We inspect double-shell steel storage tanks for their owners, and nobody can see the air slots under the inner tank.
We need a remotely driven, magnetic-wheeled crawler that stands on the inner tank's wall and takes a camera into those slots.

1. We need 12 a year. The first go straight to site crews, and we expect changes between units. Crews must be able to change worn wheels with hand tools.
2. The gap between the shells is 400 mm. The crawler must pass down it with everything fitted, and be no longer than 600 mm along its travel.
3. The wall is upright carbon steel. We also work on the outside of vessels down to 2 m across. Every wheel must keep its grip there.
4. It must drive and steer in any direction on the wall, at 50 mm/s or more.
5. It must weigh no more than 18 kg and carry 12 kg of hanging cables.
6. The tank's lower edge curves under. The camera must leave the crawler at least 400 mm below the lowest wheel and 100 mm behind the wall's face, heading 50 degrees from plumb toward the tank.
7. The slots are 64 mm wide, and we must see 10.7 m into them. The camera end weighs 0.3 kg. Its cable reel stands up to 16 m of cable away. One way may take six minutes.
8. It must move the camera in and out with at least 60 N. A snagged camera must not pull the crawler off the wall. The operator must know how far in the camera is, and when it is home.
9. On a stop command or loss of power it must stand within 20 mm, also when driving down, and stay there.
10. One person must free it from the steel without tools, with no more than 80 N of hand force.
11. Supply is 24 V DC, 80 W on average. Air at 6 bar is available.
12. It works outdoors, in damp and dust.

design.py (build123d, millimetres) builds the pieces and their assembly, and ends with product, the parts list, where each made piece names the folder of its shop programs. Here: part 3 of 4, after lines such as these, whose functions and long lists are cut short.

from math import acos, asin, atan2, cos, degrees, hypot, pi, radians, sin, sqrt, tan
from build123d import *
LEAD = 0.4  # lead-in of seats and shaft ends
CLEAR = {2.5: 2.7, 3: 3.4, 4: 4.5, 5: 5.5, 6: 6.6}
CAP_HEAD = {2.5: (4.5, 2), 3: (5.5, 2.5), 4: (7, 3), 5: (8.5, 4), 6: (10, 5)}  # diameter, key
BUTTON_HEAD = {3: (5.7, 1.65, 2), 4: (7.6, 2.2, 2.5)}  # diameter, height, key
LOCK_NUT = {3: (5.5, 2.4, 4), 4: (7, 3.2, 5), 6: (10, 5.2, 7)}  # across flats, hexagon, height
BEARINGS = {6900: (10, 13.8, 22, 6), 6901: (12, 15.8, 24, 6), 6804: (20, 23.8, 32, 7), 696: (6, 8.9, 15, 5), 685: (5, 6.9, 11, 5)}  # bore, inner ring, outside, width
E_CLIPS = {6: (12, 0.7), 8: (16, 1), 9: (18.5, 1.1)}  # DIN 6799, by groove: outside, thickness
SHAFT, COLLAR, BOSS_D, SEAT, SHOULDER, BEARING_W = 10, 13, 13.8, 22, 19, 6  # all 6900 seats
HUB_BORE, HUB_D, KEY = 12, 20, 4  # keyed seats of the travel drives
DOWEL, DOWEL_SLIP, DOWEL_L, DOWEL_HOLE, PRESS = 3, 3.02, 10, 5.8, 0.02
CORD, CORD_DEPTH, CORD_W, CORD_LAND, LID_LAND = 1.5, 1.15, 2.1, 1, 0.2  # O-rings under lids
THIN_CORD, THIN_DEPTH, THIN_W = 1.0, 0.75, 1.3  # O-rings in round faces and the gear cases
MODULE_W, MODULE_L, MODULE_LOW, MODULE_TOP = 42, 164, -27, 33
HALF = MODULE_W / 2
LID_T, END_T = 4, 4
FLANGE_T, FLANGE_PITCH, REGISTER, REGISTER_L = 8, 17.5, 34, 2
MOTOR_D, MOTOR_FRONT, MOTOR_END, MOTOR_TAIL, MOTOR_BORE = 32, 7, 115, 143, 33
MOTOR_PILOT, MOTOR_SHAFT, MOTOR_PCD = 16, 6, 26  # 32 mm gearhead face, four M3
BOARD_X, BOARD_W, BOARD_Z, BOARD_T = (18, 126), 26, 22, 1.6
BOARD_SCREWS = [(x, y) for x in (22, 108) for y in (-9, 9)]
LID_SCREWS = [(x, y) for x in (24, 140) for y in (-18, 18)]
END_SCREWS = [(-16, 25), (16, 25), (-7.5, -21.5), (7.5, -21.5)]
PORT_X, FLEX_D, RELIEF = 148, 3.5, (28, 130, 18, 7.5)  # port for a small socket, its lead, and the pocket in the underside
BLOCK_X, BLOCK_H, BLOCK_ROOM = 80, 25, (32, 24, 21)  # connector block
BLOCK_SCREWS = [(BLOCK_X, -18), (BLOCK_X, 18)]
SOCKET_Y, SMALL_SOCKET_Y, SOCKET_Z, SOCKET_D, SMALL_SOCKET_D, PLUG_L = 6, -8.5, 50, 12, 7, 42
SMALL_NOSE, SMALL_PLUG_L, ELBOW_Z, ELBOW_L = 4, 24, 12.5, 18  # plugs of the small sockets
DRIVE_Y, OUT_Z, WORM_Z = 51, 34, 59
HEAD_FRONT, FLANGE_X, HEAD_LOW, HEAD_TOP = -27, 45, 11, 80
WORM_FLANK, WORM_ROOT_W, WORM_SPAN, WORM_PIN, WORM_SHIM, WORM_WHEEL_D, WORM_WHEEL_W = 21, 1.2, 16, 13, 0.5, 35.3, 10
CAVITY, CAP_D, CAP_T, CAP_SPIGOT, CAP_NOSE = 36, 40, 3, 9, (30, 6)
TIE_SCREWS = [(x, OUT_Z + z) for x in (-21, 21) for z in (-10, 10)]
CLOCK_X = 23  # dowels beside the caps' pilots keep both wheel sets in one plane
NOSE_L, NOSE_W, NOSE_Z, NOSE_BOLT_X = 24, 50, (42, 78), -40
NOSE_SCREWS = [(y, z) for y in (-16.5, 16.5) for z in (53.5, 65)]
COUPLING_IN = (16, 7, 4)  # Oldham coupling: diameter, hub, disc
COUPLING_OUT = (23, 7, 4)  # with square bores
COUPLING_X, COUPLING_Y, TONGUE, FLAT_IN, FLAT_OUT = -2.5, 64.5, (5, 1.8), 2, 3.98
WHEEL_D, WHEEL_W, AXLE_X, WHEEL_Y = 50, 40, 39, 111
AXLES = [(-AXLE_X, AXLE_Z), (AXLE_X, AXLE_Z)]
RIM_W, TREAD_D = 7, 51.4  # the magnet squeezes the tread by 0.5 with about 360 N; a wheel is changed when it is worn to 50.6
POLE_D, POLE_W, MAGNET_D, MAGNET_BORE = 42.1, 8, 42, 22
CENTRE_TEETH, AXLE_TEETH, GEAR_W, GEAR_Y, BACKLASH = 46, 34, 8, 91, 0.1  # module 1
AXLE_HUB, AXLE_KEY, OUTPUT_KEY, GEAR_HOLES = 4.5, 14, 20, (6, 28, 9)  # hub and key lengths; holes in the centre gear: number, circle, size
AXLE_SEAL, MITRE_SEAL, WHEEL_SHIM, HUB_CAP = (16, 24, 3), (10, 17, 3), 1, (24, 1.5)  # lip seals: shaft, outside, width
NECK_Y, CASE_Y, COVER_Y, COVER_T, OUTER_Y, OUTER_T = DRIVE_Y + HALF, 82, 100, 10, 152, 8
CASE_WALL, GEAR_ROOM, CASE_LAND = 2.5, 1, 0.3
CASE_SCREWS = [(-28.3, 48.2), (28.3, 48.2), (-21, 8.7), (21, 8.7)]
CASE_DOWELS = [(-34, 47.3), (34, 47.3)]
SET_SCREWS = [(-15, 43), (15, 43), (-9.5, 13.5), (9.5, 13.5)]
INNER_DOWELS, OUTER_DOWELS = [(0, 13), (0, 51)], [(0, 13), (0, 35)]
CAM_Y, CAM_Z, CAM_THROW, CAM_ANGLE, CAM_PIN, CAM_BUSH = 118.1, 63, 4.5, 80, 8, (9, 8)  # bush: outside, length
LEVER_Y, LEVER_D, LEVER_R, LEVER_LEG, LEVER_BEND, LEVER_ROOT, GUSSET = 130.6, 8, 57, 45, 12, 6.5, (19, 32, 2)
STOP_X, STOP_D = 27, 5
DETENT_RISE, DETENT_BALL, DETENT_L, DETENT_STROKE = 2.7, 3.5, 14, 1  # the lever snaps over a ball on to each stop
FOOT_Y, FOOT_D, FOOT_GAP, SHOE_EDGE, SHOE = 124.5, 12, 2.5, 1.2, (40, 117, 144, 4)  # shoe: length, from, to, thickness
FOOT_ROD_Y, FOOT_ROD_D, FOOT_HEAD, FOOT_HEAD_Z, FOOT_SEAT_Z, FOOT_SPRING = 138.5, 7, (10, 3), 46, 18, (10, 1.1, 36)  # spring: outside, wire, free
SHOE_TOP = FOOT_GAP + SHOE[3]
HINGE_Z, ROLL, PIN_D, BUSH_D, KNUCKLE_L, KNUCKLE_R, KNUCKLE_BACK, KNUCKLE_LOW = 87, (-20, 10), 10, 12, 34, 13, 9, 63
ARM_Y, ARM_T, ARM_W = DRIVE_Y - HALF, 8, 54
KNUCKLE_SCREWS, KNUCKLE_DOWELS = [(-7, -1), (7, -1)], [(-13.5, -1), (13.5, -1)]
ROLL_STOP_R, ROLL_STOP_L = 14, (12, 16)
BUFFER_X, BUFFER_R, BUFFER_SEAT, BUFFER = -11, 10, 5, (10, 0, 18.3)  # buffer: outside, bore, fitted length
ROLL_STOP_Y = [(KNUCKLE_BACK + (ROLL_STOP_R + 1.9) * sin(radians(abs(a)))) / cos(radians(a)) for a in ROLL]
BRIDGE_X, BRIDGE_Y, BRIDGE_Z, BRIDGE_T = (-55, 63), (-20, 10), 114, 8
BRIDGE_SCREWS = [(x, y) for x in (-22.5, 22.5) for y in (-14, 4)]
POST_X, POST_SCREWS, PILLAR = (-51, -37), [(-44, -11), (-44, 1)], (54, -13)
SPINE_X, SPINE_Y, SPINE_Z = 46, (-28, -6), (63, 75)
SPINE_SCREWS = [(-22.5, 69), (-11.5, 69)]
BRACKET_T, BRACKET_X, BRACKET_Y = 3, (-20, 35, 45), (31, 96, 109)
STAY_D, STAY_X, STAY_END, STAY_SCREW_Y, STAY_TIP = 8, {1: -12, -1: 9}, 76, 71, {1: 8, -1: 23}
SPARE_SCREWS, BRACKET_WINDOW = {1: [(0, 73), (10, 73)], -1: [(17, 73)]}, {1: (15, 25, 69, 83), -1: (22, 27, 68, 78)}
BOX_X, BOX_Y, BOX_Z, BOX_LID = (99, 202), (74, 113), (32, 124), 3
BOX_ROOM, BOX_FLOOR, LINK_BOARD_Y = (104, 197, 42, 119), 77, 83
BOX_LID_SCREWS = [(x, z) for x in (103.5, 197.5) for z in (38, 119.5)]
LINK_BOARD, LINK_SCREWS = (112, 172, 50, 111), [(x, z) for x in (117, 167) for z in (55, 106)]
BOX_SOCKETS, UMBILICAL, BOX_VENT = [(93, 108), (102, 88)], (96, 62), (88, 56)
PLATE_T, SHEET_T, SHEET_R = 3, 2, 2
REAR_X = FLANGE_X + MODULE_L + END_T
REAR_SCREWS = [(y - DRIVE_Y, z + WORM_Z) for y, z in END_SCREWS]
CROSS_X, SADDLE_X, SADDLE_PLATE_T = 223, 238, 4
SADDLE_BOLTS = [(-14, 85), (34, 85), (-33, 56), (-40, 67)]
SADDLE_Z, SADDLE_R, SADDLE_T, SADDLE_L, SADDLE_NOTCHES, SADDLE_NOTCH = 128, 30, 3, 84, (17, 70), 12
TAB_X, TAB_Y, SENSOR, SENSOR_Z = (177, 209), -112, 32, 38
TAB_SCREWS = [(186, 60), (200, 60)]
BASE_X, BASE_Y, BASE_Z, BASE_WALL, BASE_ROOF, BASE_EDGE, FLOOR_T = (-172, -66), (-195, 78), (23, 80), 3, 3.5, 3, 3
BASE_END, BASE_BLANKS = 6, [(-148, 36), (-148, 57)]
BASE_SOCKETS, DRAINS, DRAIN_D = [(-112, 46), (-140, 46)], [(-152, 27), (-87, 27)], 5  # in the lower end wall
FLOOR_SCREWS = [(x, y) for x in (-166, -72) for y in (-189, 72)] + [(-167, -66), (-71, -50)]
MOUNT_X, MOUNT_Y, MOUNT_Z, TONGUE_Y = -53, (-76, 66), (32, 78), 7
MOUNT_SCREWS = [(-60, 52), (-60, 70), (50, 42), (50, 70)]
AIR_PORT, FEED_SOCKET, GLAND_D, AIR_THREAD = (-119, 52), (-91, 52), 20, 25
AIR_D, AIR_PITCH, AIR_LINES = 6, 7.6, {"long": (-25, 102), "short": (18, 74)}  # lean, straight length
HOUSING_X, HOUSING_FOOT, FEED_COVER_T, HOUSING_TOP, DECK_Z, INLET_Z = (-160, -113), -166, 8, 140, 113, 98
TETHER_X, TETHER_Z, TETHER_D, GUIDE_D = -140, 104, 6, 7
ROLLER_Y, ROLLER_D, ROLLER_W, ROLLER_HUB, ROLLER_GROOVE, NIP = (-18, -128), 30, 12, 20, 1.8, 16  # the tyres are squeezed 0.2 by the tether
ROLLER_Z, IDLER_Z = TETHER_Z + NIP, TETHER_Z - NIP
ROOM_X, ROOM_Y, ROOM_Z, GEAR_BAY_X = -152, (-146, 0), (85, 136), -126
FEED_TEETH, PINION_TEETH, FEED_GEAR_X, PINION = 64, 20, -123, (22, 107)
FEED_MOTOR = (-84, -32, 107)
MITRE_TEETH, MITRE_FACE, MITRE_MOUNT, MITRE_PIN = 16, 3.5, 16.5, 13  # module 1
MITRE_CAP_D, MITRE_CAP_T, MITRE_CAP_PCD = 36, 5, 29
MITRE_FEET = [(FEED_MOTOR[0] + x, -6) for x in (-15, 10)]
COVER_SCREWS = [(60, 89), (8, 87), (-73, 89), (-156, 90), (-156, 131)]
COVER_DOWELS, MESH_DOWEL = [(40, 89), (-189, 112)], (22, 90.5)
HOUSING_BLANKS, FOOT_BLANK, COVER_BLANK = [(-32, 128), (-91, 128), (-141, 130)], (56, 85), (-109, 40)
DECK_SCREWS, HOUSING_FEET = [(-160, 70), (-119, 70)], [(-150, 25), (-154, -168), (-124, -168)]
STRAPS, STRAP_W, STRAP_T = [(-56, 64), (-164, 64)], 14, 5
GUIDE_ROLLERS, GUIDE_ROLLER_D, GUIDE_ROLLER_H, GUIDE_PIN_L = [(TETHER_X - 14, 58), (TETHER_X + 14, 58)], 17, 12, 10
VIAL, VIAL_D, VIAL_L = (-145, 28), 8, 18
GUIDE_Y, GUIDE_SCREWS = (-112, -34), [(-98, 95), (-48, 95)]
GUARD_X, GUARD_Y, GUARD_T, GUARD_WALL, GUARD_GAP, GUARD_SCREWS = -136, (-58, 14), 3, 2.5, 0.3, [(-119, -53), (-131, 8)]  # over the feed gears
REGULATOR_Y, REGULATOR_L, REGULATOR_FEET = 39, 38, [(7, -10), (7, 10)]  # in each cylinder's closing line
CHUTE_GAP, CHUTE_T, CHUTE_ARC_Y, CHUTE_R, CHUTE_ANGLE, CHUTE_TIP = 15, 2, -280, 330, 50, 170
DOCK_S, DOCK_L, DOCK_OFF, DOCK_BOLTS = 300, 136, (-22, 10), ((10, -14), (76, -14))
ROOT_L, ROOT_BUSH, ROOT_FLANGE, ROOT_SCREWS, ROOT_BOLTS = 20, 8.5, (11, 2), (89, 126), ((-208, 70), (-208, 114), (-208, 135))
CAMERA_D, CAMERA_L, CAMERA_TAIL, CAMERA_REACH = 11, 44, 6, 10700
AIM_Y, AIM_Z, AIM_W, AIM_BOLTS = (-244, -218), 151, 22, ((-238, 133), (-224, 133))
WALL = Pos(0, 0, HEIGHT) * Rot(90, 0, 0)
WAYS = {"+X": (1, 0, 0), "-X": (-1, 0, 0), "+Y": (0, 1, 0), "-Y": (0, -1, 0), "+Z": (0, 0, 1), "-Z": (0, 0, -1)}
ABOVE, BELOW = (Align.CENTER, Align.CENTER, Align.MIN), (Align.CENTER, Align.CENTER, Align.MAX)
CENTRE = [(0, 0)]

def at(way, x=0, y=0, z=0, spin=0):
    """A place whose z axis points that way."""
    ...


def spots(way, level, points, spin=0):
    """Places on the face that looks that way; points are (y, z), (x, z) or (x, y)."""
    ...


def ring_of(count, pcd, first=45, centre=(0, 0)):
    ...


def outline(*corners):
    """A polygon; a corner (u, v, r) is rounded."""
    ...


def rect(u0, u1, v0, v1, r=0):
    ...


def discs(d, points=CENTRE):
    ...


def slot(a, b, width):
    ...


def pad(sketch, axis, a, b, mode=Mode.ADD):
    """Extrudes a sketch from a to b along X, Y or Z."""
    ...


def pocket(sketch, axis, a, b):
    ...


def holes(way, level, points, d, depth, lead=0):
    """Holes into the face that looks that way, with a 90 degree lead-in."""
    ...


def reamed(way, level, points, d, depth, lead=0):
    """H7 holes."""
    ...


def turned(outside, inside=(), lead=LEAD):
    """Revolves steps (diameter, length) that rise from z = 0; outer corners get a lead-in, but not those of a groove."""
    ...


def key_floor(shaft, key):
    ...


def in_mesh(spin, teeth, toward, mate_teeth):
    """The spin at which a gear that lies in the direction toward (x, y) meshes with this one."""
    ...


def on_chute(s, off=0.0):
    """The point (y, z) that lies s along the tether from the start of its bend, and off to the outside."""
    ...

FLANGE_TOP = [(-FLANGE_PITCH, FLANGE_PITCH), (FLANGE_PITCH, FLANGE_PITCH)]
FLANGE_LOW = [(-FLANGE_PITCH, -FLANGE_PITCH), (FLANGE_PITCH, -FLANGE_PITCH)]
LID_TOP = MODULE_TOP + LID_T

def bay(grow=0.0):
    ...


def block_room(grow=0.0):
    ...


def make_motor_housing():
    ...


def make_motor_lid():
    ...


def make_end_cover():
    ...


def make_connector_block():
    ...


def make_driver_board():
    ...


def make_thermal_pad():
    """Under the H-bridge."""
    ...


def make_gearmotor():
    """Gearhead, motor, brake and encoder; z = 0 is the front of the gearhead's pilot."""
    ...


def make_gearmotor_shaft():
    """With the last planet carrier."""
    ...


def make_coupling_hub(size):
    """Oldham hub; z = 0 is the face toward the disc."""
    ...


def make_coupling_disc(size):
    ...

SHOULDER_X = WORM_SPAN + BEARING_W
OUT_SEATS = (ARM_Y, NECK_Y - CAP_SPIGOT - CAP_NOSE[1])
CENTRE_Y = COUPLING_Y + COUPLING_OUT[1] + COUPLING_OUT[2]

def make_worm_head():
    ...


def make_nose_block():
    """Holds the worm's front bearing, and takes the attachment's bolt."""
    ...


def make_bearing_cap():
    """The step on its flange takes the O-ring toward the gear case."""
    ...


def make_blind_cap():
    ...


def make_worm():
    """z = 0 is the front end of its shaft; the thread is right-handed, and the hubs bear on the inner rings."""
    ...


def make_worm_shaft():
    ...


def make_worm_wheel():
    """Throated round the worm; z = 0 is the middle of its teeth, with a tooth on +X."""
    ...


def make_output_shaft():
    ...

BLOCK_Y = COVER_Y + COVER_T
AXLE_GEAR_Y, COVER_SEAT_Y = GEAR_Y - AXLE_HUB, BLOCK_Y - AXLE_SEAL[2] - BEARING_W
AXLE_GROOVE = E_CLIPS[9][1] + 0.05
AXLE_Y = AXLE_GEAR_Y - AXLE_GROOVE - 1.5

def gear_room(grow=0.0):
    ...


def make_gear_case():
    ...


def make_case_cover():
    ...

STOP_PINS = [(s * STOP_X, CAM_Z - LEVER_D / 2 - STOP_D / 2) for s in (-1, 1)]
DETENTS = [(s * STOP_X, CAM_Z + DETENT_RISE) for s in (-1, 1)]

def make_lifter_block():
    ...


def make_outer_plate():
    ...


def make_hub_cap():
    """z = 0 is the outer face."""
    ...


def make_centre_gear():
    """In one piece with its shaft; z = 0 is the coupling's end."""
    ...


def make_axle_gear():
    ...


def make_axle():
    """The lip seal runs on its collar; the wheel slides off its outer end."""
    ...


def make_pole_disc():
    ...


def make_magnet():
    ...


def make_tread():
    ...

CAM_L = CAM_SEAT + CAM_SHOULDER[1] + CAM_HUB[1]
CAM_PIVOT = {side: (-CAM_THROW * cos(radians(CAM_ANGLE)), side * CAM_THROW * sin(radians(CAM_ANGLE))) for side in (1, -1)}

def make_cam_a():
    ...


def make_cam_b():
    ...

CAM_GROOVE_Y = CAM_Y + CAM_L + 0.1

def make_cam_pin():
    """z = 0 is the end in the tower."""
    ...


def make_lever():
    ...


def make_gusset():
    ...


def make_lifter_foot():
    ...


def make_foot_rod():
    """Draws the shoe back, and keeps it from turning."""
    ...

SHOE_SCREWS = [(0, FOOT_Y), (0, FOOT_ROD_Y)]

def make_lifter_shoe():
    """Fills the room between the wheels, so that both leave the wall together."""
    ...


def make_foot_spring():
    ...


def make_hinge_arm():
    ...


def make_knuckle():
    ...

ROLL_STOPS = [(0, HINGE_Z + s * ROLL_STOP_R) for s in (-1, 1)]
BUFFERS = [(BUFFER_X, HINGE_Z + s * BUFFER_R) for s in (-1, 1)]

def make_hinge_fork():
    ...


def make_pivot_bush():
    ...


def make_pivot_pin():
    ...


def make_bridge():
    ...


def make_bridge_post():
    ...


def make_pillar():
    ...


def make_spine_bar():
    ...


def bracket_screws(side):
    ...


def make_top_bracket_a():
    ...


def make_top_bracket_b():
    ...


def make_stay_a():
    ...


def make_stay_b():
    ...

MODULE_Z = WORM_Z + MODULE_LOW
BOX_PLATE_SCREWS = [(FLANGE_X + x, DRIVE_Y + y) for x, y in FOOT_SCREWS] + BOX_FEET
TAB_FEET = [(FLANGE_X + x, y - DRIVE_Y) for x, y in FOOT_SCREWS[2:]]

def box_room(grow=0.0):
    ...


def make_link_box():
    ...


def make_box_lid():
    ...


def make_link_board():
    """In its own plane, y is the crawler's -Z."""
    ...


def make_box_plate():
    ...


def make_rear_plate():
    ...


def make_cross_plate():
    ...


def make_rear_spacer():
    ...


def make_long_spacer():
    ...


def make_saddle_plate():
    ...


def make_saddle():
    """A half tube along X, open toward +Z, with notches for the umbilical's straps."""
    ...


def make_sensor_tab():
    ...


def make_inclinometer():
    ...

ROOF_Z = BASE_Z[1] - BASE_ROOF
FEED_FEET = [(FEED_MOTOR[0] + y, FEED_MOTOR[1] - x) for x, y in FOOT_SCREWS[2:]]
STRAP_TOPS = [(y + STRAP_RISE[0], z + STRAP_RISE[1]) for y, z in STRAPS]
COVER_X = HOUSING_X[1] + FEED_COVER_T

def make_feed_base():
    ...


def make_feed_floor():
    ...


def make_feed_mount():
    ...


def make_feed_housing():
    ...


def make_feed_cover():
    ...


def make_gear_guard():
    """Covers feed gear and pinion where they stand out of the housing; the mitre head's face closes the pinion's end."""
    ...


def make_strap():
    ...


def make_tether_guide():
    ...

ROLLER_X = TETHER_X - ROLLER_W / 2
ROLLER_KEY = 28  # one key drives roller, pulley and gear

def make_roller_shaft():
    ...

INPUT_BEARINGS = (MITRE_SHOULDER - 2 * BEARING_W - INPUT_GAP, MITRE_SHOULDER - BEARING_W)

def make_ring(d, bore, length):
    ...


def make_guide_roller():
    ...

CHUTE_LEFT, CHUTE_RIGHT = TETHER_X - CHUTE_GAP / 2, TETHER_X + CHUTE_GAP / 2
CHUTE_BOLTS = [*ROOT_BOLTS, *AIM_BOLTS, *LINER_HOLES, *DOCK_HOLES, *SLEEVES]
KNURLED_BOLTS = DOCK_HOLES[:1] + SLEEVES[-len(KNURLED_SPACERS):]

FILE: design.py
def make_push_camera():
    """Screws on to the tether's plug, outside the dock."""
    with BuildPart() as part:
        turned([(7.95, CAMERA_TAIL), (CAMERA_D, CAMERA_L)])
        holes("-Z", 0, CENTRE, 5, CAMERA_TAIL)
        holes("+Z", CAMERA_TAIL + CAMERA_L, CENTRE, 4, 1, 0.6)
        holes("+Z", CAMERA_TAIL + CAMERA_L, ring_of(6, 7.6), 1.6, 0.4)
    return part.part


def make_camera_bracket():
    with BuildPart() as part:
        pad(rect(CHUTE_LEFT, CHUTE_RIGHT, HOUSING_TOP - 13, HOUSING_TOP), "Y", *AIM_Y)
        pad(rect(TETHER_X - AIM_W / 2, TETHER_X + AIM_W / 2, HOUSING_TOP + 0.3, AIM_Z + AIM_W / 2, 2), "Y", *AIM_Y)
        pad(rect(CHUTE_LEFT, CHUTE_RIGHT, HOUSING_TOP, AIM_Z), "Y", *AIM_Y)
        reamed("-Y", AIM_Y[0], [(TETHER_X, AIM_Z)], 12, 14.5, LEAD)
        holes("-Y", AIM_Y[0], [(TETHER_X, AIM_Z)], CLEAR[4], AIM_Y[1] - AIM_Y[0])
        holes("+X", CHUTE_RIGHT, AIM_BOLTS, CLEAR[3], CHUTE_GAP)
    return part.part


def make_aiming_camera():
    """A ribbed barrel on a spigot; z = 0 is the spigot's end."""
    with BuildPart() as part:
        turned([(11.95, 14), *[(22, 2.4), (20.5, 1.2)] * 6, (22, 2.4), (20, 3)], lead=0)
        holes("-Z", 0, CENTRE, 4, 11)
    return part.part


def make_lamp_head():
    """The aiming camera's finned ring of lamps."""
    with BuildPart() as part:
        Cone(11, 14, 34, align=ABOVE)
        for k in range(8):
            pocket(rect(10, 15, -1.2, 1.2).rotate(Axis.Z, 45 * k + 22.5), "Z", 0, 27)
        pad(slot((12, 0), (18, 0), 7), "Z", 28, 33)
        holes("+Z", 34, CENTRE, 12, 3, 1)
        holes("+Z", 34, ring_of(8, 21), 3.5, 1)
    return part.part


# ---------------------------------------------------------------- bought parts


def hex_socket(key, top, depth):
    with BuildSketch(mode=Mode.PRIVATE) as sketch:
        RegularPolygon(key / 2, 6, major_radius=False)
    pocket(sketch.sketch, "Z", top, top - depth)


def make_screw(kind, size, length):
    r, tip = size / 2, 0.12 * size
    shank = [(0, -length), (r - tip, -length), (r, tip - length)]
    with BuildPart() as part:
        if kind == "ISO4762":
            d, key = CAP_HEAD[size]
            revolve(Plane.XZ * outline(*shank, (r, 0), (d / 2, 0), (d / 2, 0.9 * size), (0.45 * d, size), (0, size)), Axis.Z)
            hex_socket(key, size, 0.55 * size)
        elif kind == "ISO7380":
            d, high, key = BUTTON_HEAD[size]
            revolve(Plane.XZ * outline(*shank, (r, 0), (d / 2, 0), (d / 2, 0.15 * high), (0.4 * d, 0.65 * high), (0.25 * d, high), (0, high)), Axis.Z)
            hex_socket(key, high, 0.65 * high)
        elif kind == "ISO10642":
            revolve(Plane.XZ * outline(*shank, (r, -0.62 * size), (1.12 * size, 0), (0, 0)), Axis.Z)
            hex_socket(BUTTON_HEAD[size][2], 0, 0.44 * size)
        else:
            revolve(Plane.XZ * outline(*shank, (r, 0), (0, 0)), Axis.Z)
            hex_socket(r, 0, 0.8 * size)
    return part.part


def make_shoulder_screw(d, length, size, thread, head):
    """z = 0 is the shoulder."""
    with BuildPart() as part:
        revolve(Plane.XZ * outline((0, -thread), (size / 2, -thread), (size / 2, 0), (d / 2 - 0.02, 0), (d / 2 - 0.02, length), (head[0] / 2, length), (head[0] / 2, length + head[1], 0.6), (0, length + head[1])), Axis.Z)
        hex_socket(d / 2, length + head[1], head[1] / 2)
    return part.part


def make_nut(size):
    flats, hexagon, high = LOCK_NUT[size]
    with BuildPart() as part:
        with BuildSketch():
            RegularPolygon(flats / 2, 6, major_radius=False)
        extrude(amount=hexagon)
        Cylinder(0.47 * flats, high, align=ABOVE)
        holes("+Z", high, CENTRE, size, high)
    return part.part


def make_knurled_nut():
    """DIN 466 M3."""
    with BuildPart() as part:
        turned([(6, 3.9), (12, 3)], [(3, 6.9)], lead=0)
    return part.part


def make_pin(d, length):
    with BuildPart() as part:
        turned([(d, length)], lead=d / 10)
    return part.part


def make_key(size, length):
    """Lies on z = 0 and runs along y from 0."""
    with BuildPart() as part:
        pad(slot((0, size / 2), (0, length - size / 2), size), "Z", 0, size)
    return part.part


def make_e_clip(groove):
    outside, thick = E_CLIPS[groove]
    with BuildPart() as part:
        turned([(outside, thick)], [(groove, thick)], lead=0)
        pocket(rect(0, outside / 2, -0.44 * groove, 0.44 * groove), "Z", 0, thick)
    return part.part


def make_lip_seal(size):
    """The lip lies on the shaft at the outer face, z = 0."""
    shaft, outside, width = size
    lip, rim = shaft / 2 - 0.1, outside / 2 + 0.1
    with BuildPart() as part:
        revolve(Plane.XZ * outline((lip, 0.6), (lip + 1.2, 0), (rim, 0), (rim, width), (rim - 1.2, width), (rim - 1.2, 1.2), (lip + 1.4, 1.2), (lip + 0.9, 2), (lip, 1.4)), Axis.Z)
    return part.part


def make_detent():
    """z = 0 is the face round its ball."""
    with BuildPart() as part:
        pad(discs(6), "Z", -DETENT_L, 0)
        holes("+Z", 0, CENTRE, DETENT_BALL + 0.06, DETENT_BALL)
        hex_socket(3, 2.5 - DETENT_L, 2.5)
    return part.part


def make_detent_ball():
    with BuildPart() as part:
        Sphere(DETENT_BALL / 2)
    return part.part


def make_inner_ring(number):
    bore, ring, _, width = BEARINGS[number]
    return make_ring(ring, bore, width)


def make_outer_ring(number):
    _, ring, outside, width = BEARINGS[number]
    with BuildPart() as part:
        turned([(outside, width)], [((ring + outside) / 2, 0.3), (ring + 0.1, width - 0.6), ((ring + outside) / 2, 0.3)], lead=0)
    return part.part


def make_o_ring(bore, cord):
    with BuildPart() as part:
        Torus((bore + cord) / 2, cord / 2)
    return part.part


def make_lid_ring(line, cord=CORD):
    """An O-ring laid round the edge of a sketch."""
    path = line.faces()[0].outer_wire()
    with BuildPart() as part:
        with BuildSketch(Plane(path @ 0, z_dir=path % 0)):
            Circle(cord / 2)
        sweep(path=path)
    return part.part


def make_socket(d, flange, length, bore):
    """A panel socket; z = 0 is the panel's face."""
    with BuildPart() as part:
        revolve(Plane.XZ * outline((0, -length), (d / 2, -length), (d / 2, 0), (flange / 2, 0), (flange / 2, 2, 0.6), (bore / 2, 2), (bore / 2, -4), (0, -4)), Axis.Z)
        pad(discs(bore / 7, [(0, bore / 2)]), "Z", -4, -3.5)
    return part.part


def make_plug():
    """z = 0 is the tip of its threaded nose."""
    with BuildPart() as part:
        turned([(9, 5), (12, 10), (11.4, 1), (12, 12), (9.5, 3), (11.5, 8), (8, PLUG_L - 34)], lead=0.3)
    return part.part


def make_small_plug():
    """z = 0 is the tip of its threaded nose."""
    with BuildPart() as part:
        turned([(SMALL_NOSE, 5), (8, 10), (7, 8), (5, SMALL_PLUG_L - 18)], lead=0.3)
    return part.part


def make_angled_plug():
    with BuildPart() as part:
        turned([(SMALL_NOSE, 5), (8, 12)], lead=0.3)
        pad(discs(6.5, [(0, ELBOW_Z)]), "Y", 0, ELBOW_L)
    return part.part


def make_socket_cap():
    with BuildPart() as part:
        turned([(SMALL_NOSE, 5), (8, 1.5)], lead=0.3)
    return part.part


def make_feed_socket():
    with BuildPart() as part:
        with BuildSketch():
            RegularPolygon(12, 6, major_radius=False, rotation=30)
        extrude(amount=6)
        revolve(Plane.XZ * outline((0, -10), (GLAND_D / 2, -10), (GLAND_D / 2, 0), (9, 0), (9, 9), (12, 9), (12, 17), (10.5, 17), (10.5, 30, 4), (0, 30)), Axis.Z)
    return part.part


AIR_WAYS = [(s * AIR_PITCH / 2, t * AIR_PITCH / 2) for s in (-1, 1) for t in (-1, 1)]
AIR_ROOT, AIR_BEND, AIR_GRIP = BASE_END + 4, 30, AIR_D - 0.08  # the entry plate's membranes and the couplers close on the tubes


def make_air_manifold():
    with BuildPart() as part:
        revolve(Plane.XZ * outline((0, -BASE_END), (AIR_THREAD / 2, -BASE_END), (AIR_THREAD / 2, 0), (14.5, 0), (14.5, 4, 1), (0, 4)), Axis.Z)
        holes("+Z", 4, AIR_WAYS, AIR_GRIP, AIR_ROOT)
    return part.part


def air_line_end(kind):
    lean, length = AIR_LINES[kind]
    bend = AIR_BEND * tan(radians(abs(lean)) / 2)
    return Pos(0, 0, AIR_ROOT + 1 + bend) * Rot(0, lean, 0) * Pos(0, 0, bend + length)


def make_air_line(kind):
    with BuildPart() as part:
        with BuildLine() as path:
            FilletPolyline((0, 0, 0), (0, 0, AIR_ROOT + 1 + AIR_BEND * tan(radians(abs(AIR_LINES[kind][0])) / 2)), air_line_end(kind).position, radius=AIR_BEND)
        with BuildSketch():
            Circle(AIR_D / 2)
            Circle(AIR_D / 2 - 1, mode=Mode.SUBTRACT)
        sweep(path=path.line)
    return part.part


def make_air_coupler():
    with BuildPart() as part:
        turned([(11, 2), (8, 1.5), (10.5, 10), (9, 5), (10.5, 10), (8, 1.5), (11, 2)], [(AIR_GRIP, 10), (AIR_D - 2, 12), (AIR_GRIP, 10)], lead=0)
    return part.part


def make_vial():
    with BuildPart() as part:
        revolve(Plane.XZ * outline((0, -VIAL_L / 2), (VIAL_D / 2, -VIAL_L / 2, 2), (VIAL_D / 2, VIAL_L / 2, 2), (0, VIAL_L / 2)), Axis.Z)
    return part.part


def make_thumb_screw():
    """z = 0 is the face of its collar."""
    with BuildPart() as part:
        revolve(Plane.XZ * outline((0, -20), (2, -20), (2, 0), (4, 0), (4, 5, 1), (2.5, 5), (2.5, 31), (8.5, 31, 1), (8.5, 40, 1), (0, 40)), Axis.Z)
    return part.part


def make_vent_plug(size=5, head=8, high=3):
    with BuildPart() as part:
        revolve(Plane.XZ * outline((0, -5), (size / 2, -5), (size / 2, 0), (head / 2, 0), (head / 2, high, high / 2), (0, high)), Axis.Z)
    return part.part


# ---------------------------------------------------------------- assembly

PLACES, BOUGHT = {}, {}  # piece: (frame, place) of each copy; piece: its trade name
HERE = [Location()]
DRIVES = [Pos(0, DRIVE_Y, 0), Pos(0, -DRIVE_Y, 0)]
SETS = [Location(), Rot(0, 0, 180)]
CAMS = [at(way, 0, s * CAM_Y, CAM_Z) * Pos(*-Vector(CAM_PIVOT[s])) for way, s in (("+Y", 1), ("-Y", -1))]
MODULES = [drive * Pos(FLANGE_X, 0, WORM_Z) for drive in DRIVES] + [Pos(*FEED_MOTOR) * Rot(0, 0, -90)]
WORMS = [drive * at("+X", -SHOULDER_X, 0, WORM_Z) for drive in DRIVES]
OUTPUT_SPIN = -90
OUTPUTS = [s * at("+Y", 0, 0, OUT_Z, OUTPUT_SPIN) for s in SETS]
WHEELS = [s * at("+Y", x, 0, z, in_mesh(OUTPUT_SPIN + 90, CENTRE_TEETH, (x, OUT_Z - z), AXLE_TEETH)) for s in SETS for x, z in AXLES]
CENTRES = [place * Rot(0, 0, 90) for place in OUTPUTS]
INPUT = [Pos(*FEED_MOTOR) * Rot(0, 0, -90) * at("-X", 0, 0, 0, 90)]
MITRE = [at("+X", 0, *PINION, 180 / MITRE_TEETH)]
ROLLER_SPIN = in_mesh(180 / MITRE_TEETH, PINION_TEETH, (ROLLER_Y[0] - PINION[0], ROLLER_Z - PINION[1]), FEED_TEETH)
ROLLERS = [at("+X", 0, y, ROLLER_Z, ROLLER_SPIN) for y in ROLLER_Y]
PINCHES = [Pos(TETHER_X, y, 0) for y in ROLLER_Y]
IDLERS = [at("+X", ROLLER_X, y, IDLER_Z) for y in ROLLER_Y]
DOCK = [Pos(TETHER_X, *on_chute(DOCK_S)) * Rot(90 + CHUTE_ANGLE, 0, 0)]
REGULATORS = [Pos(TETHER_X, y + REGULATOR_Y, BASE_Z[0]) for y in ROLLER_Y]
AIR = [at("+Y", AIR_PORT[0], BASE_Y[1], AIR_PORT[1])]
AIR_PLACES = {kind: [Pos(u, v, 4 - AIR_ROOT) * Rot(0, 0, side * fan * v / abs(v)) for u, v in AIR_WAYS if u * side > 0] for kind, side, fan in (("long", -1, 4), ("short", 1, 18))}


def z_at(*heights):
    return [Pos(0, 0, z) for z in heights]


def key_at(shaft, key, start):
    return [Plane((key_floor(shaft, key), 0, start), x_dir=(0, 1, 0), z_dir=(1, 0, 0)).location]


def copies(name, shape, frames=HERE, places=HERE, bought=None):
    """Copies of a piece, at the same places in each frame."""
    known = PLACES.setdefault(name, [])
    first = known[-1][0] + 1 if known else 0
    new = [(first + k, WALL * frame * place) for k, frame in enumerate(frames) for place in places]
    known += new
    if bought:
        BOUGHT[name] = bought
    return [place * shape for _, place in new]


def screws(name, kind, size, length, frames, places):
    return copies(name, make_screw(kind, size, length), frames, places, f"{kind} M{size:g}x{length}")


def pins(name, d, length, frames, places):
    return copies(name, make_pin(d, length), frames, places, f"ISO2338 {d:g}x{length}")


def spring_pins(name, d, length, frames, places):
    return copies(name, make_ring(d + 0.06, 0.6 * d, length), frames, places, f"coiled spring pin ISO 8750 {d:g} x {length}, stainless")


def keys(name, key, length, frames, places, steel="stainless"):
    return copies(name, make_key(key, length), frames, places, f"parallel key DIN 6885 A {key}x{key}x{length}, {steel}")


def nuts(name, size, places):
    return copies(name, make_nut(size), HERE, places, f"ISO10511 M{size}")


def ring(name, number, frames, places, kind=None):
    bore, _, outside, width = BEARINGS[number]
    trade = f"{kind.format(number)}, {bore} x {outside} x {width}" if kind else f"BEARING {number}"
    return copies(name, (make_inner_ring if "inner" in name else make_outer_ring)(number), frames, places, trade)


def named(name, *frames):
    """The names of a piece's copies: all, or those in the given frames."""
    return [f"{name}-{k + 1}" for k, (frame, _) in enumerate(PLACES[name]) if not frames or frame in frames]


def gather(names, *frames):
    return [copy for name in names.split(", ") for copy in named(name, *frames)]


def point(x, y, z, frame=Location()):
    return [round(v, 3) for v in (WALL * frame * Pos(x, y, z)).position]


def toward(way, frame=Location()):
    return [round(v, 4) + 0.0 for v in Vector(point(*WAYS.get(way, way), frame)) - Vector(point(0, 0, 0, frame))]


def fit(name, frame=None, way="+Z", travel=40, only=None, **more):
    """Steps that bring a piece's copies in along their own axis."""
    steps = {}
    for copy, (k, place) in [(f"{name}-{n + 1}", p) for n, p in enumerate(PLACES[name])]:
        if frame in (None, k) and (only is None or copy == named(name, k)[only]):
            steps.setdefault(tuple(toward(way, WALL.inverse() * place)), []).append(copy)
    return [{"put": put, "from": list(way), "travel": travel, **more} for way, put in steps.items()]


def bearing(name, frame, which, way="+Z", travel=40):
    step = fit(f"{name} outer ring", frame, way, travel, which)[0]
    return [{**step, "put": step["put"] + [named(f"{name} inner ring", frame)[which]]}]


def group(name, *steps):
    return [{"group": name, "steps": sum(steps, [])}]


def bring(name, way, travel=60, frame=Location(), **more):
    return [{"put": ["@" + name], "from": toward(way, frame), "travel": travel, **more}]


if __name__ == "__main__":
    motor_face = [at("+X", MOTOR_FRONT - 2)]
    motor_disc = COUPLING_X - COUPLING_IN[1]
    worm_seats = z_at(0, SHOULDER_X + WORM_SPAN)
    output_seats = z_at(*OUT_SEATS)
    centre_seats = z_at(GEAR_Y - 1 - BEARING_W, COVER_Y)
    axle_seats = z_at(OUTER_Y)
    input_seats = z_at(*[y - FEED_MOTOR[1] for y in INPUT_BEARINGS])
    roller_seats = z_at(ROOM_X - BEARING_W, HOUSING_X[1])
    idler_seats = z_at(0, ROLLER_W - BEARINGS[685][3])
    caps = [at("+Y", 0, ARM_Y - CAP_T, OUT_Z), at("-Y", 0, NECK_Y + CAP_T, OUT_Z)]
    levers = [Pos(0, LEVER_Y, CAM_Z), Pos(0, -LEVER_Y, CAM_Z) * Rot(180, 0, 0)]
    cam_axes = [at(way, 0, s * CAM_Y, CAM_Z) for way, s in (("+Y", 1), ("-Y", -1))]
    ball_y = LEVER_Y - sqrt(((LEVER_D + DETENT_BALL) / 2) ** 2 - DETENT_RISE ** 2)
    block_sockets = spots("+X", BLOCK_X + HALF, [(SOCKET_Y, SOCKET_Z)])
    box_sockets = spots("+X", BOX_X[1], BOX_SOCKETS)
    ports = [at("-Z", PORT_X, 0, MODULE_LOW)]
    sensor_sockets, base_sockets = spots("+X", BLOCK_X + HALF, [(SMALL_SOCKET_Y, SOCKET_Z)]), spots("-Y", BASE_Y[0], BASE_SOCKETS)
    blanks = spots("+Y", BASE_Y[1], BASE_BLANKS) + spots("-X", HOUSING_X[0], HOUSING_BLANKS) + spots("-X", HOUSING_FOOT, [FOOT_BLANK]) + spots("+Z", DECK_Z, [COVER_BLANK])
    aim = [at("-Y", TETHER_X, AIM_Y[0] + 14, AIM_Z)]
    cap_face = [at("+X", FEED_MOTOR[0] + HALF + MITRE_CAP_T, *PINION) * Rot(180, 0, 0)]
    straps = [at("+X", BASE_X[0] - STRAP_T, *p) for p in STRAPS]
    bracket_top, bridge_top = HEAD_TOP + BRACKET_T, BRIDGE_Z + BRIDGE_T
    chute_bolts = ROOT_BOLTS, [bolt for bolt in CHUTE_BOLTS[len(ROOT_BOLTS):] if bolt not in KNURLED_BOLTS]
    gearmotor = "DC gear motor 24 V 90 W, 4 N m at its shaft, 32 mm, 66:1 planetary gearbox, optical encoder, spring brake 0.1 N m, suppressed"
    cylinder = "compact air cylinder, 16 mm bore, 5 mm stroke, extended rod, double acting, 6 bar"

    oldham_16, oldham_23 = [f"Oldham coupling {d} mm, steel hubs with {bores} bores, bronze disc" for d, bores in ((COUPLING_IN[0], "flatted"), (COUPLING_OUT[0], "square"))]
    worm_set = "worm gear set, centres 25, 5:1, module 1.5: hardened and ground worm, throated CuSn12Ni wheel, 9 N m rated, 25 N m peak"
    sealed, angular = "ball bearing {}-2RS, stainless, sealed", "angular contact ball bearing 7900 A, 30 deg"
    plunger, small_socket = "ball plunger M6, stainless, 10 to 18 N, with thread lock", "round panel socket, 4 poles, 2 A, IP67"
    reader, aiming = "magnetic encoder, pole ring and read head, 5 V", "aiming camera with LED lamps, 24 V 2 W"

    assembly = Compound(children=[
        *copies("Motor housing", make_motor_housing(), MODULES),  # Motor housing
        *copies("Gearmotor", make_gearmotor(), MODULES, motor_face, gearmotor),  # Gearmotor
        *copies("Gearmotor shaft", make_gearmotor_shaft(), MODULES, [at("+X", motor_disc + 0.2)], gearmotor),  # Gearmotor shaft
        *screws("Gearmotor screw", "ISO4762", 3, 10, MODULES, spots("-X", 3.5 - REGISTER_L, ring_of(4, MOTOR_PCD))),  # Gearmotor screw
        *copies("Thermal pad", make_thermal_pad(), MODULES, HERE, "thermal pad, silicone 6 W/mK, 3.5 thick, adhesive on one side"),  # Thermal pad
        *copies("Driver board", make_driver_board(), MODULES, z_at(BOARD_Z)),  # Driver board
        *screws("Board screw", "ISO4762", 2.5, 5, MODULES, spots("+Z", BOARD_Z + BOARD_T, BOARD_SCREWS)),  # Board screw
        *copies("Lid seal", make_lid_ring(bay(LID_LAND + CORD_W / 2)), MODULES, z_at(MODULE_TOP + CORD_DEPTH / 2), "O-ring 100x1.5 NBR"),  # Lid seal
        *copies("Motor lid", make_motor_lid(), MODULES),  # Motor lid
        *screws("Lid screw", "ISO7380", 3, 10, MODULES, spots("+Z", LID_TOP, LID_SCREWS)),  # Lid screw
        *copies("Block seal", make_lid_ring(block_room(CORD_LAND + CORD_W / 2)), MODULES, z_at(LID_TOP + CORD_DEPTH / 2), "O-ring 35x1.5 NBR"),  # Block seal
        *copies("Connector block", make_connector_block(), MODULES),  # Connector block
        *screws("Block screw", "ISO7380", 3, 35, MODULES, spots("+Z", LID_TOP + BLOCK_H, BLOCK_SCREWS)),  # Block screw
        *copies("Bus socket", make_socket(SOCKET_D, 14, 7, 9), MODULES, block_sockets, "round panel socket, 4 poles, 5 A, IP67"),  # Bus socket
        *copies("Sensor socket", make_socket(SMALL_SOCKET_D, 9, 7, SMALL_NOSE), MODULES, sensor_sockets, small_socket),  # Sensor socket
        *copies("Socket cap", make_socket_cap(), MODULES, [sensor_sockets[0] * Pos(0, 0, -3)], "screw cap for a small round socket, IP67"),  # Socket cap
        *copies("Vent plug", make_vent_plug(), MODULES, spots("-X", BLOCK_X - HALF, [(0, SOCKET_Z)]), "pressure vent M5 with membrane"),  # Vent plug
        *copies("End seal", make_o_ring(MOTOR_BORE, THIN_CORD), MODULES, [at("+X", MODULE_L - THIN_DEPTH / 2)], "ORING 33x1"),  # End seal
        *copies("End cover", make_end_cover(), MODULES),  # End cover
        *screws("End screw", "ISO7380", 4, 12, MODULES[::2], spots("+X", MODULE_L + END_T, END_SCREWS)),  # End screw
        *copies("Port plug", make_screw("ISO4026", SMALL_SOCKET_D, 8), MODULES[::2], ports, "blanking screw M7 x 0.5, stainless, with thread seal"),  # Port plug
        *copies("Port socket", make_socket(SMALL_SOCKET_D, 9, 7, SMALL_NOSE), MODULES[1:2], ports, small_socket),  # Port socket
        *copies("Inclinometer plug", make_angled_plug(), MODULES[1:2], [ports[0] * Pos(0, 0, -3)], "angled cable plug, keyed, 4 poles, 2 A, IP67"),  # Inclinometer plug
        *copies("Flange seal", make_o_ring(REGISTER, THIN_CORD), MODULES, [at("+X", -THIN_DEPTH / 2)], "ORING 34x1"),  # Flange seal
        *screws("Flange screw", "ISO4762", 4, 16, MODULES, spots("+X", FLANGE_T, FLANGE_LOW) + spots("-X", -FLANGE_T, FLANGE_TOP)),  # Flange screw
        *copies("Motor hub", make_coupling_hub(COUPLING_IN), MODULES, [at("+X", motor_disc)], oldham_16),  # Motor hub
        *copies("Input disc", make_coupling_disc(COUPLING_IN), MODULES, [at("-X", motor_disc)], oldham_16),  # Input disc
        *copies("Input hub", make_coupling_hub(COUPLING_IN), MODULES, [at("-X", motor_disc - COUPLING_IN[2], spin=90)], oldham_16),  # Input hub
        *copies("Worm head", make_worm_head(), DRIVES),  # Worm head
        *pins("Clock dowel", DOWEL, DOWEL_L, DRIVES, [at("+Y", CLOCK_X, HALF - DOWEL_L / 2, OUT_Z), at("-Y", -CLOCK_X, DOWEL_L / 2 - HALF, OUT_Z)]),  # Clock dowel
        *copies("Worm", make_worm(), WORMS, [Rot(0, 0, -90)], worm_set),  # Worm
        *copies("Worm shaft", make_worm_shaft(), WORMS, [Rot(0, 0, -90)]),  # Worm shaft
        *spring_pins("Worm pin", 3, 14, WORMS, [Rot(0, 0, -90) * at("+X", -7, 0, SHOULDER_X + WORM_PIN)]),  # Worm pin
        *ring("Worm bearing outer ring", 6900, WORMS, worm_seats, angular),  # Worm bearing outer ring
        *ring("Worm bearing inner ring", 6900, WORMS, worm_seats, angular),  # Worm bearing inner ring
        *copies("Worm shim", make_ring(SEAT - 0.1, 16, WORM_SHIM), WORMS, z_at(-WORM_SHIM), "shim DIN 988 16 x 22, about 0.5, chosen for no end play"),  # Worm shim
        *copies("Nose seal", make_o_ring(SEAT, THIN_CORD), WORMS, z_at(SHOULDER_X + HEAD_FRONT + THIN_DEPTH / 2), "ORING 22x1"),  # Nose seal
        *copies("Nose block", make_nose_block(), DRIVES),  # Nose block
        *screws("Nose screw", "ISO4762", 4, 25, DRIVES, spots("-X", HEAD_FRONT - NOSE_L + 7, NOSE_SCREWS)),  # Nose screw
        *screws("Attachment bolt", "ISO4762", 6, 40, DRIVES, spots("+Z", NOSE_Z[1] - 5, [(NOSE_BOLT_X, 0)])),  # Attachment bolt
        *nuts("Attachment nut", 6, [at("-Z", NOSE_BOLT_X, DRIVE_Y, NOSE_Z[0])]),  # Attachment nut
        *copies("Blind cap", make_blind_cap(), SETS, caps[:1]),  # Blind cap
        *copies("Bearing cap", make_bearing_cap(), SETS, caps[1:]),  # Bearing cap
        *copies("Neck seal", make_o_ring(37.5, THIN_CORD), SETS, [caps[1] * Pos(0, 0, THIN_DEPTH / 2)], "ORING 37.5x1"),  # Neck seal
        *copies("Cap seal", make_o_ring(CAVITY - 3, 1.5), SETS, [cap * Pos(0, 0, CAP_T + 4) for cap in caps], "ORING 33x1.5"),  # Cap seal
        *ring("Output bearing outer ring", 6900, OUTPUTS, output_seats),  # Output bearing outer ring
        *ring("Output bearing inner ring", 6900, OUTPUTS, output_seats),  # Output bearing inner ring
        *copies("Output shaft", make_output_shaft(), OUTPUTS, output_seats[:1]),  # Output shaft
        *keys("Output key", KEY, OUTPUT_KEY, OUTPUTS, key_at(HUB_BORE, KEY, OUT_SEATS[0] + BEARING_W + 0.5), "C45+C"),  # Output key
        *copies("Worm wheel", make_worm_wheel(), OUTPUTS, z_at(DRIVE_Y), worm_set),  # Worm wheel
        *copies("Output hub", make_coupling_hub(COUPLING_OUT), OUTPUTS, [at("-Z", 0, 0, COUPLING_Y + COUPLING_OUT[1])], oldham_23),  # Output hub
        *copies("Output disc", make_coupling_disc(COUPLING_OUT), OUTPUTS, z_at(COUPLING_Y + COUPLING_OUT[1]), oldham_23),  # Output disc
        *copies("Centre hub", make_coupling_hub(COUPLING_OUT), CENTRES, z_at(CENTRE_Y), oldham_23),  # Centre hub
        *copies("Gear case", make_gear_case(), SETS),  # Gear case
        *copies("Case cover", make_case_cover(), SETS),  # Case cover
        *copies("Case seal", make_lid_ring(gear_room(CASE_LAND + THIN_W / 2), THIN_CORD), SETS, [at("-Y", 0, COVER_Y + THIN_DEPTH / 2, 0)], "O-ring 100x1 NBR"),  # Case seal
        *screws("Case screw", "ISO4762", 3, 20, SETS, spots("-Y", CASE_Y + 7, CASE_SCREWS)),  # Case screw
        *pins("Case dowel", DOWEL, DOWEL_L, SETS, spots("+Y", COVER_Y - DOWEL_L / 2, CASE_DOWELS)),  # Case dowel
        *screws("Tie screw", "ISO4762", 4, 60, SETS, spots("-Y", ARM_Y - ARM_T, TIE_SCREWS)),  # Tie screw
        *copies("Centre gear", make_centre_gear(), CENTRES, z_at(CENTRE_Y + 0.2)),  # Centre gear
        *ring("Centre bearing outer ring", 6900, CENTRES, centre_seats),  # Centre bearing outer ring
        *ring("Centre bearing inner ring", 6900, CENTRES, centre_seats),  # Centre bearing inner ring
        *copies("Axle", make_axle(), WHEELS, z_at(AXLE_Y)),  # Axle
        *keys("Axle key", KEY, AXLE_KEY, WHEELS, key_at(HUB_BORE, KEY, AXLE_GEAR_Y + 0.3), "C45+C"),  # Axle key
        *keys("Wheel key", KEY, WHEEL_W - 4, WHEELS, key_at(HUB_BORE, KEY, WHEEL_Y + 2)),  # Wheel key
        *copies("Axle gear", make_axle_gear(), WHEELS, z_at(AXLE_GEAR_Y)),  # Axle gear
        *copies("Axle clip", make_e_clip(9), WHEELS, z_at(AXLE_GEAR_Y - AXLE_GROOVE + 0.02), "DIN6799 9"),  # Axle clip
        *ring("Cover bearing outer ring", 6901, WHEELS, z_at(COVER_SEAT_Y)),  # Cover bearing outer ring
        *ring("Cover bearing inner ring", 6901, WHEELS, z_at(COVER_SEAT_Y)),  # Cover bearing inner ring
        *copies("Axle seal", make_lip_seal(AXLE_SEAL), WHEELS, [at("-Z", 0, 0, BLOCK_Y)], "shaft lip seal G 16 x 24 x 3, NBR"),  # Axle seal
        *copies("Wheel shim", make_ring(16, SHAFT + 0.05, WHEEL_SHIM), WHEELS, z_at(WHEEL_Y + WHEEL_W), "shim DIN 988 10 x 16 x 1, stainless"),  # Wheel shim
        *copies("Hub cap", make_hub_cap(), WHEELS, [at("-Z", 0, 0, OUTER_Y + OUTER_T + HUB_CAP[1])]),  # Hub cap
        *ring("Axle bearing outer ring", 6900, WHEELS, axle_seats, sealed),  # Axle bearing outer ring
        *ring("Axle bearing inner ring", 6900, WHEELS, axle_seats, sealed),  # Axle bearing inner ring
        *copies("Pole disc", make_pole_disc(), WHEELS, [Pos(0, 0, WHEEL_Y), at("-Z", 0, 0, WHEEL_Y + WHEEL_W)]),  # Pole disc
        *copies("Ring magnet", make_magnet(), WHEELS, z_at(WHEEL_Y + POLE_W), "ring magnet NdFeB N42, 42 x 22 x 24, axial, nickel plated"),  # Ring magnet
        *copies("Tread", make_tread(), WHEELS, z_at(WHEEL_Y + RIM_W)),  # Tread
        *copies("Lifter block", make_lifter_block(), SETS),  # Lifter block
        *pins("Inner dowel", DOWEL, DOWEL_L, SETS, spots("+Y", BLOCK_Y - DOWEL_L / 2, INNER_DOWELS)),  # Inner dowel
        *pins("Outer dowel", DOWEL, DOWEL_L, SETS, spots("+Y", OUTER_Y - DOWEL_L / 2, OUTER_DOWELS)),  # Outer dowel
        *copies("Outer plate", make_outer_plate(), SETS),  # Outer plate
        *screws("Wheel set screw", "ISO4762", 4, 55, SETS, spots("+Y", OUTER_Y + OUTER_T - 2.5, SET_SCREWS)),  # Wheel set screw
        *copies("Stop pin", make_pin(STOP_D, 20), SETS, spots("+Y", LEVER_Y + LEVER_D / 2 + 0.4 - 20, STOP_PINS), "dowel pin ISO 8734 5 x 20, hardened stainless"),  # Stop pin
        *copies("Detent", make_detent(), SETS, spots("+Y", LEVER_Y - LEVER_D / 2 - 0.2, DETENTS), plunger),  # Detent
        *copies("Detent ball", make_detent_ball(), SETS, spots("+Y", ball_y, DETENTS), plunger),  # Detent ball
        *copies("Foot spring", make_foot_spring(), SETS, [Pos(0, FOOT_ROD_Y, FOOT_SEAT_Z)]),  # Foot spring
        *copies("Foot rod", make_foot_rod(), SETS, [Pos(0, FOOT_ROD_Y, SHOE_TOP)]),  # Foot rod
        *copies("Lifter foot", make_lifter_foot(), SETS, [Pos(0, FOOT_Y, SHOE_TOP)]),  # Lifter foot
        *copies("Lifter shoe", make_lifter_shoe(), SETS),  # Lifter shoe
        *screws("Shoe screw", "ISO10642", 4, 10, SETS, spots("-Z", FOOT_GAP, SHOE_SCREWS)),  # Shoe screw
        *copies("Cam A", make_cam_a(), CAMS[:1]),  # Cam A
        *copies("Cam B", make_cam_b(), CAMS[1:]),  # Cam B
        *ring("Cam roller outer ring", 6804, CAMS, z_at(0.2), sealed),  # Cam roller outer ring
        *ring("Cam roller inner ring", 6804, CAMS, z_at(0.2), sealed),  # Cam roller inner ring
        *copies("Cam bush", make_ring(CAM_BUSH[0] + 2 * PRESS, CAM_PIN + 0.06, CAM_BUSH[1]), cam_axes, [at("-Z", 0, 0, CAM_BUSH[1]), Pos(0, 0, CAM_L - CAM_BUSH[1])], "dry-running plain bush 8 x 9 x 8, polymer"),  # Cam bush
        *copies("Lever", make_lever(), levers),  # Lever
        *copies("Gusset", make_gusset(), levers),  # Gusset
        *copies("Cam pin", make_cam_pin(), SETS, [at("+Y", 0, BLOCK_Y + 0.2, CAM_Z)]),  # Cam pin
        *copies("Cam clip", make_e_clip(6), SETS, [at("+Y", 0, CAM_GROOVE_Y + 0.02, CAM_Z, 90)], "DIN6799 6"),  # Cam clip
        *copies("Top bracket A", make_top_bracket_a()),  # Top bracket A
        *copies("Top bracket B", make_top_bracket_b()),  # Top bracket B
        *[c for s in (1, -1) for c in screws("Bracket screw", "ISO10642", 3, 10, HERE, spots("+Z", bracket_top, [(x, s * y) for x, y in bracket_screws(s)]))],  # Bracket screw
        *[c for s in (1, -1) for c in screws("Accessory screw", "ISO7380", 4, 6, HERE, spots("+Z", bracket_top, [(x, s * y) for x, y in SPARE_SCREWS[s]]))],  # Accessory screw
        *copies("Stay A", make_stay_a(), HERE, [at("-Y", STAY_X[1], STAY_END, HINGE_Z, 90)]),  # Stay A
        *copies("Stay B", make_stay_b(), HERE, [at("+Y", STAY_X[-1], -STAY_END, HINGE_Z, -90)]),  # Stay B
        *screws("Stay screw", "ISO7380", 3, 10, [Pos(STAY_X[s], s * STAY_SCREW_Y) for s in (1, -1)], z_at(HINGE_Z + STAY_D / 2 - 2)),  # Stay screw
        *copies("Hinge arm", make_hinge_arm()),  # Hinge arm
        *copies("Knuckle", make_knuckle()),  # Knuckle
        *screws("Knuckle screw", "ISO4762", 5, 20, HERE, spots("-Z", KNUCKLE_LOW - 9, KNUCKLE_SCREWS)),  # Knuckle screw
        *pins("Knuckle dowel", DOWEL, DOWEL_L, HERE, spots("-Z", KNUCKLE_LOW + DOWEL_L / 2, KNUCKLE_DOWELS)),  # Knuckle dowel
        *copies("Pivot bush", make_pivot_bush(), HERE, [at("+X", -KNUCKLE_L / 2 - 1, 0, HINGE_Z), at("-X", KNUCKLE_L / 2 + 1, 0, HINGE_Z)]),  # Pivot bush
        *copies("Hinge fork", make_hinge_fork()),  # Hinge fork
        *copies("Pivot pin", make_pivot_pin(), HERE, [at("-X", ARM_W / 2 + 2, 0, HINGE_Z)]),  # Pivot pin
        *copies("Pivot clip", make_e_clip(8), HERE, [at("-X", -ARM_W / 2 - 0.22, 0, HINGE_Z, 90)], "DIN6799 8"),  # Pivot clip
        *screws("Short stop screw, thread lock", "ISO4026", 5, ROLL_STOP_L[0], HERE, spots("-Y", -ROLL_STOP_Y[0] - ROLL_STOP_L[0], ROLL_STOPS[:1])),  # Short stop screw, thread lock
        *screws("Stop screw, thread lock", "ISO4026", 5, ROLL_STOP_L[1], HERE, spots("-Y", -ROLL_STOP_Y[1] - ROLL_STOP_L[1], ROLL_STOPS[1:])),  # Stop screw, thread lock
        *copies("Hinge buffer", make_ring(*BUFFER), HERE, spots("+Y", ARM_T - ARM_Y - BUFFER_SEAT, BUFFERS), "rubber spring 10 x 20, 70 Shore A"),  # Hinge buffer
        *copies("Bridge", make_bridge()),  # Bridge
        *screws("Bridge screw", "ISO7380", 4, 12, HERE, spots("+Z", bridge_top - 3, BRIDGE_SCREWS)),  # Bridge screw
        *screws("Post screw", "ISO7380", 4, 12, HERE, spots("+Z", bridge_top - 3, POST_SCREWS)),  # Post screw
        *copies("Bridge post", make_bridge_post()),  # Bridge post
        *screws("Tongue screw", "ISO4762", 4, 20, HERE, spots("-Z", MOUNT_Z[0], POST_SCREWS)),  # Tongue screw
        *copies("Pillar", make_pillar(), HERE, [Pos(*PILLAR, SPINE_Z[1])]),  # Pillar
        *screws("Pillar screw", "ISO4762", 4, 55, HERE, spots("+Z", bridge_top - 3, [PILLAR])),  # Pillar screw
        *copies("Spine bar", make_spine_bar()),  # Spine bar
        *screws("Spine screw", "ISO7380", 4, 10, HERE, spots("+X", REAR_X + SHEET_T, SPINE_SCREWS)),  # Spine screw
        *copies("Rear plate", make_rear_plate()),  # Rear plate
        *copies("Rear spacer", make_rear_spacer(), HERE, spots("+X", REAR_X + SHEET_T, REAR_SCREWS)),  # Rear spacer
        *copies("Cross plate", make_cross_plate()),  # Cross plate
        *screws("Rear screw", "ISO4762", 4, 25, HERE, spots("+X", CROSS_X + PLATE_T, REAR_SCREWS)),  # Rear screw
        *copies("Long spacer", make_long_spacer(), HERE, spots("+X", CROSS_X + PLATE_T, SADDLE_BOLTS) + spots("-X", HOUSING_X[0], STRAP_TOPS)),  # Long spacer
        *copies("Saddle plate", make_saddle_plate()),  # Saddle plate
        *copies("Saddle", make_saddle(), HERE, [Pos(SADDLE_X + SADDLE_PLATE_T, 0, SADDLE_Z)]),  # Saddle
        *screws("Saddle screw", "ISO7380", 4, 25, HERE, spots("+X", SADDLE_X + SADDLE_PLATE_T, SADDLE_BOLTS)),  # Saddle screw
        *nuts("Saddle nut", 4, spots("-X", CROSS_X, SADDLE_BOLTS)),  # Saddle nut
        *copies("Sensor tab", make_sensor_tab()),  # Sensor tab
        *screws("Tab screw, thread lock", "ISO7380", 4, 8, HERE, spots("-Z", MODULE_Z - SHEET_T, TAB_FEET)),  # Tab screw, thread lock
        *copies("Inclinometer", make_inclinometer(), bought="inclinometer -25 to 115 deg, 5 V, RS-485, IP67"),  # Inclinometer
        *screws("Sensor screw", "ISO7380", 3, 8, HERE, spots("+Y", TAB_Y + SHEET_T, TAB_SCREWS)),  # Sensor screw
        *copies("Box plate", make_box_plate()),  # Box plate
        *screws("Box plate screw", "ISO7380", 4, 8, HERE, spots("-Z", MODULE_Z - PLATE_T, BOX_PLATE_SCREWS)),  # Box plate screw
        *copies("Link box", make_link_box()),  # Link box
        *copies("Link board", make_link_board(), HERE, [at("+Y", 0, LINK_BOARD_Y, 0)]),  # Link board
        *screws("Link board screw", "ISO4762", 3, 6, HERE, spots("+Y", LINK_BOARD_Y + BOARD_T, LINK_SCREWS)),  # Link board screw
        *copies("Box seal", make_lid_ring(box_room(CORD_LAND + CORD_W / 2)), HERE, [at("-Y", 0, BOX_Y[1] - CORD_DEPTH / 2, 0)], "O-ring 102x1.5 NBR"),  # Box seal
        *copies("Box lid", make_box_lid()),  # Box lid
        *screws("Box lid screw", "ISO10642", 3, 10, HERE, spots("+Y", BOX_Y[1] + BOX_LID, BOX_LID_SCREWS)),  # Box lid screw
        *copies("Box socket", make_socket(SOCKET_D, 14, 7, 9), HERE, box_sockets, "round panel socket, 4 poles, 5 A, IP67"),  # Box socket
        *copies("Umbilical socket", make_socket(GLAND_D, 24, 8, 16), HERE, spots("+X", BOX_X[1], [UMBILICAL]), "round panel socket, 8 poles, 10 A, IP67"),  # Umbilical socket
        *copies("Box vent", make_vent_plug(12, 18, 7), HERE, spots("-X", BOX_X[0], [BOX_VENT]), "pressure vent M12 x 1.5 with membrane"),  # Box vent
        *copies("Jumper plug", make_plug(), [m * block_sockets[0] for m in MODULES[:2]] + box_sockets, z_at(-3), "round cable plug, keyed, 4 poles, 5 A, IP67"),  # Jumper plug
        *copies("Feed mount", make_feed_mount()),  # Feed mount
        *screws("Mount screw", "ISO4762", 5, 12, HERE, spots("+X", BASE_X[1] + 5, MOUNT_SCREWS)),  # Mount screw
        *copies("Feed base", make_feed_base()),  # Feed base
        *copies("Feed floor", make_feed_floor()),  # Feed floor
        *screws("Floor screw", "ISO10642", 3, 10, HERE, spots("-Z", BASE_Z[0] - FLOOR_T, FLOOR_SCREWS)),  # Floor screw
        *copies("Feed socket", make_feed_socket(), HERE, spots("+Y", BASE_Y[1], [FEED_SOCKET]), "round panel socket with cap, 12 poles, 5 A, IP67"),  # Feed socket
        *copies("Base socket", make_socket(SMALL_SOCKET_D, 9, 7, SMALL_NOSE), HERE, base_sockets, small_socket),  # Base socket
        *copies("Chute plug", make_small_plug(), base_sockets, z_at(-3), "round cable plug, keyed, 4 poles, 2 A, IP67"),  # Chute plug
        *screws("Blank screw", "ISO7380", 3, 6, HERE, blanks),  # Blank screw
        *copies("Air manifold", make_air_manifold(), AIR, HERE, "membrane entry plate M25 x 1.5 for four 6 mm tubes"),  # Air manifold
        *copies("Long air line", make_air_line("long"), AIR, AIR_PLACES["long"], "nylon air tube 6 x 4, 125 long"),  # Long air line
        *copies("Short air line", make_air_line("short"), AIR, AIR_PLACES["short"], "nylon air tube 6 x 4, 95 long"),  # Short air line
        *copies("Air coupler", make_air_coupler(), AIR, [p * air_line_end(kind) * Pos(0, 0, -10) for kind in AIR_LINES for p in AIR_PLACES[kind]], "push-in coupler 6 mm"),  # Air coupler
        *copies("Feed housing", make_feed_housing()),  # Feed housing
        *screws("Housing screw", "ISO4762", 4, 10, HERE, spots("-Z", ROOF_Z, HOUSING_FEET + MITRE_FEET + FEED_FEET)),  # Housing screw
        *screws("Deck screw", "ISO4762", 4, 25, HERE, spots("+Z", INLET_Z, DECK_SCREWS)),  # Deck screw
        *copies("Feed cover", make_feed_cover()),  # Feed cover
        *pins("Cover dowel", DOWEL, DOWEL_L, HERE, spots("+X", HOUSING_X[1] - DOWEL_L / 2, COVER_DOWELS)),  # Cover dowel
        *screws("Cover screw", "ISO4762", 3, 12, HERE, spots("+X", COVER_X - 3.2, COVER_SCREWS)),  # Cover screw
        *copies("Gear guard", make_gear_guard()),  # Gear guard
        *screws("Guard screw", "ISO7380", 3, 8, HERE, spots("+Z", HOUSING_TOP + GUARD_T, GUARD_SCREWS)),  # Guard screw
        *copies("Strap", make_strap(), HERE, straps),  # Strap
        *screws("Strap foot screw", "ISO4762", 4, 12, HERE, spots("-X", BASE_X[0] - STRAP_T, STRAPS)),  # Strap foot screw
        *screws("Strap top screw", "ISO4762", 4, 25, HERE, spots("-X", BASE_X[0] - STRAP_T, STRAP_TOPS)),  # Strap top screw
        *copies("Tether guide", make_tether_guide()),  # Tether guide
        *screws("Guide screw", "ISO4762", 3, 20, HERE, spots("+X", TETHER_X + 1, GUIDE_SCREWS)),  # Guide screw
        *copies("Guide roller", make_guide_roller(), [Pos(*p, INLET_Z) for p in GUIDE_ROLLERS], z_at(0.1)),  # Guide roller
        *copies("Guide roller screw", make_shoulder_screw(6, GUIDE_PIN_L, 5, 9.5, (10, 4.5)), [Pos(*p, INLET_Z) for p in GUIDE_ROLLERS], HERE, "shoulder screw ISO 7379 6 x 10 M5, hardened stainless, with thread lock"),  # Guide roller screw
        *copies("Level vial", make_vial(), HERE, [at("+X", *VIAL, DECK_Z)], "spirit level vial 8 x 18"),  # Level vial
        *copies("Roller shaft", make_roller_shaft(), ROLLERS, z_at(ROOM_X - BEARING_W)),  # Roller shaft
        *keys("Roller key", 3, ROLLER_KEY, ROLLERS, key_at(SHAFT, 3, ROLLER_X + 2)),  # Roller key
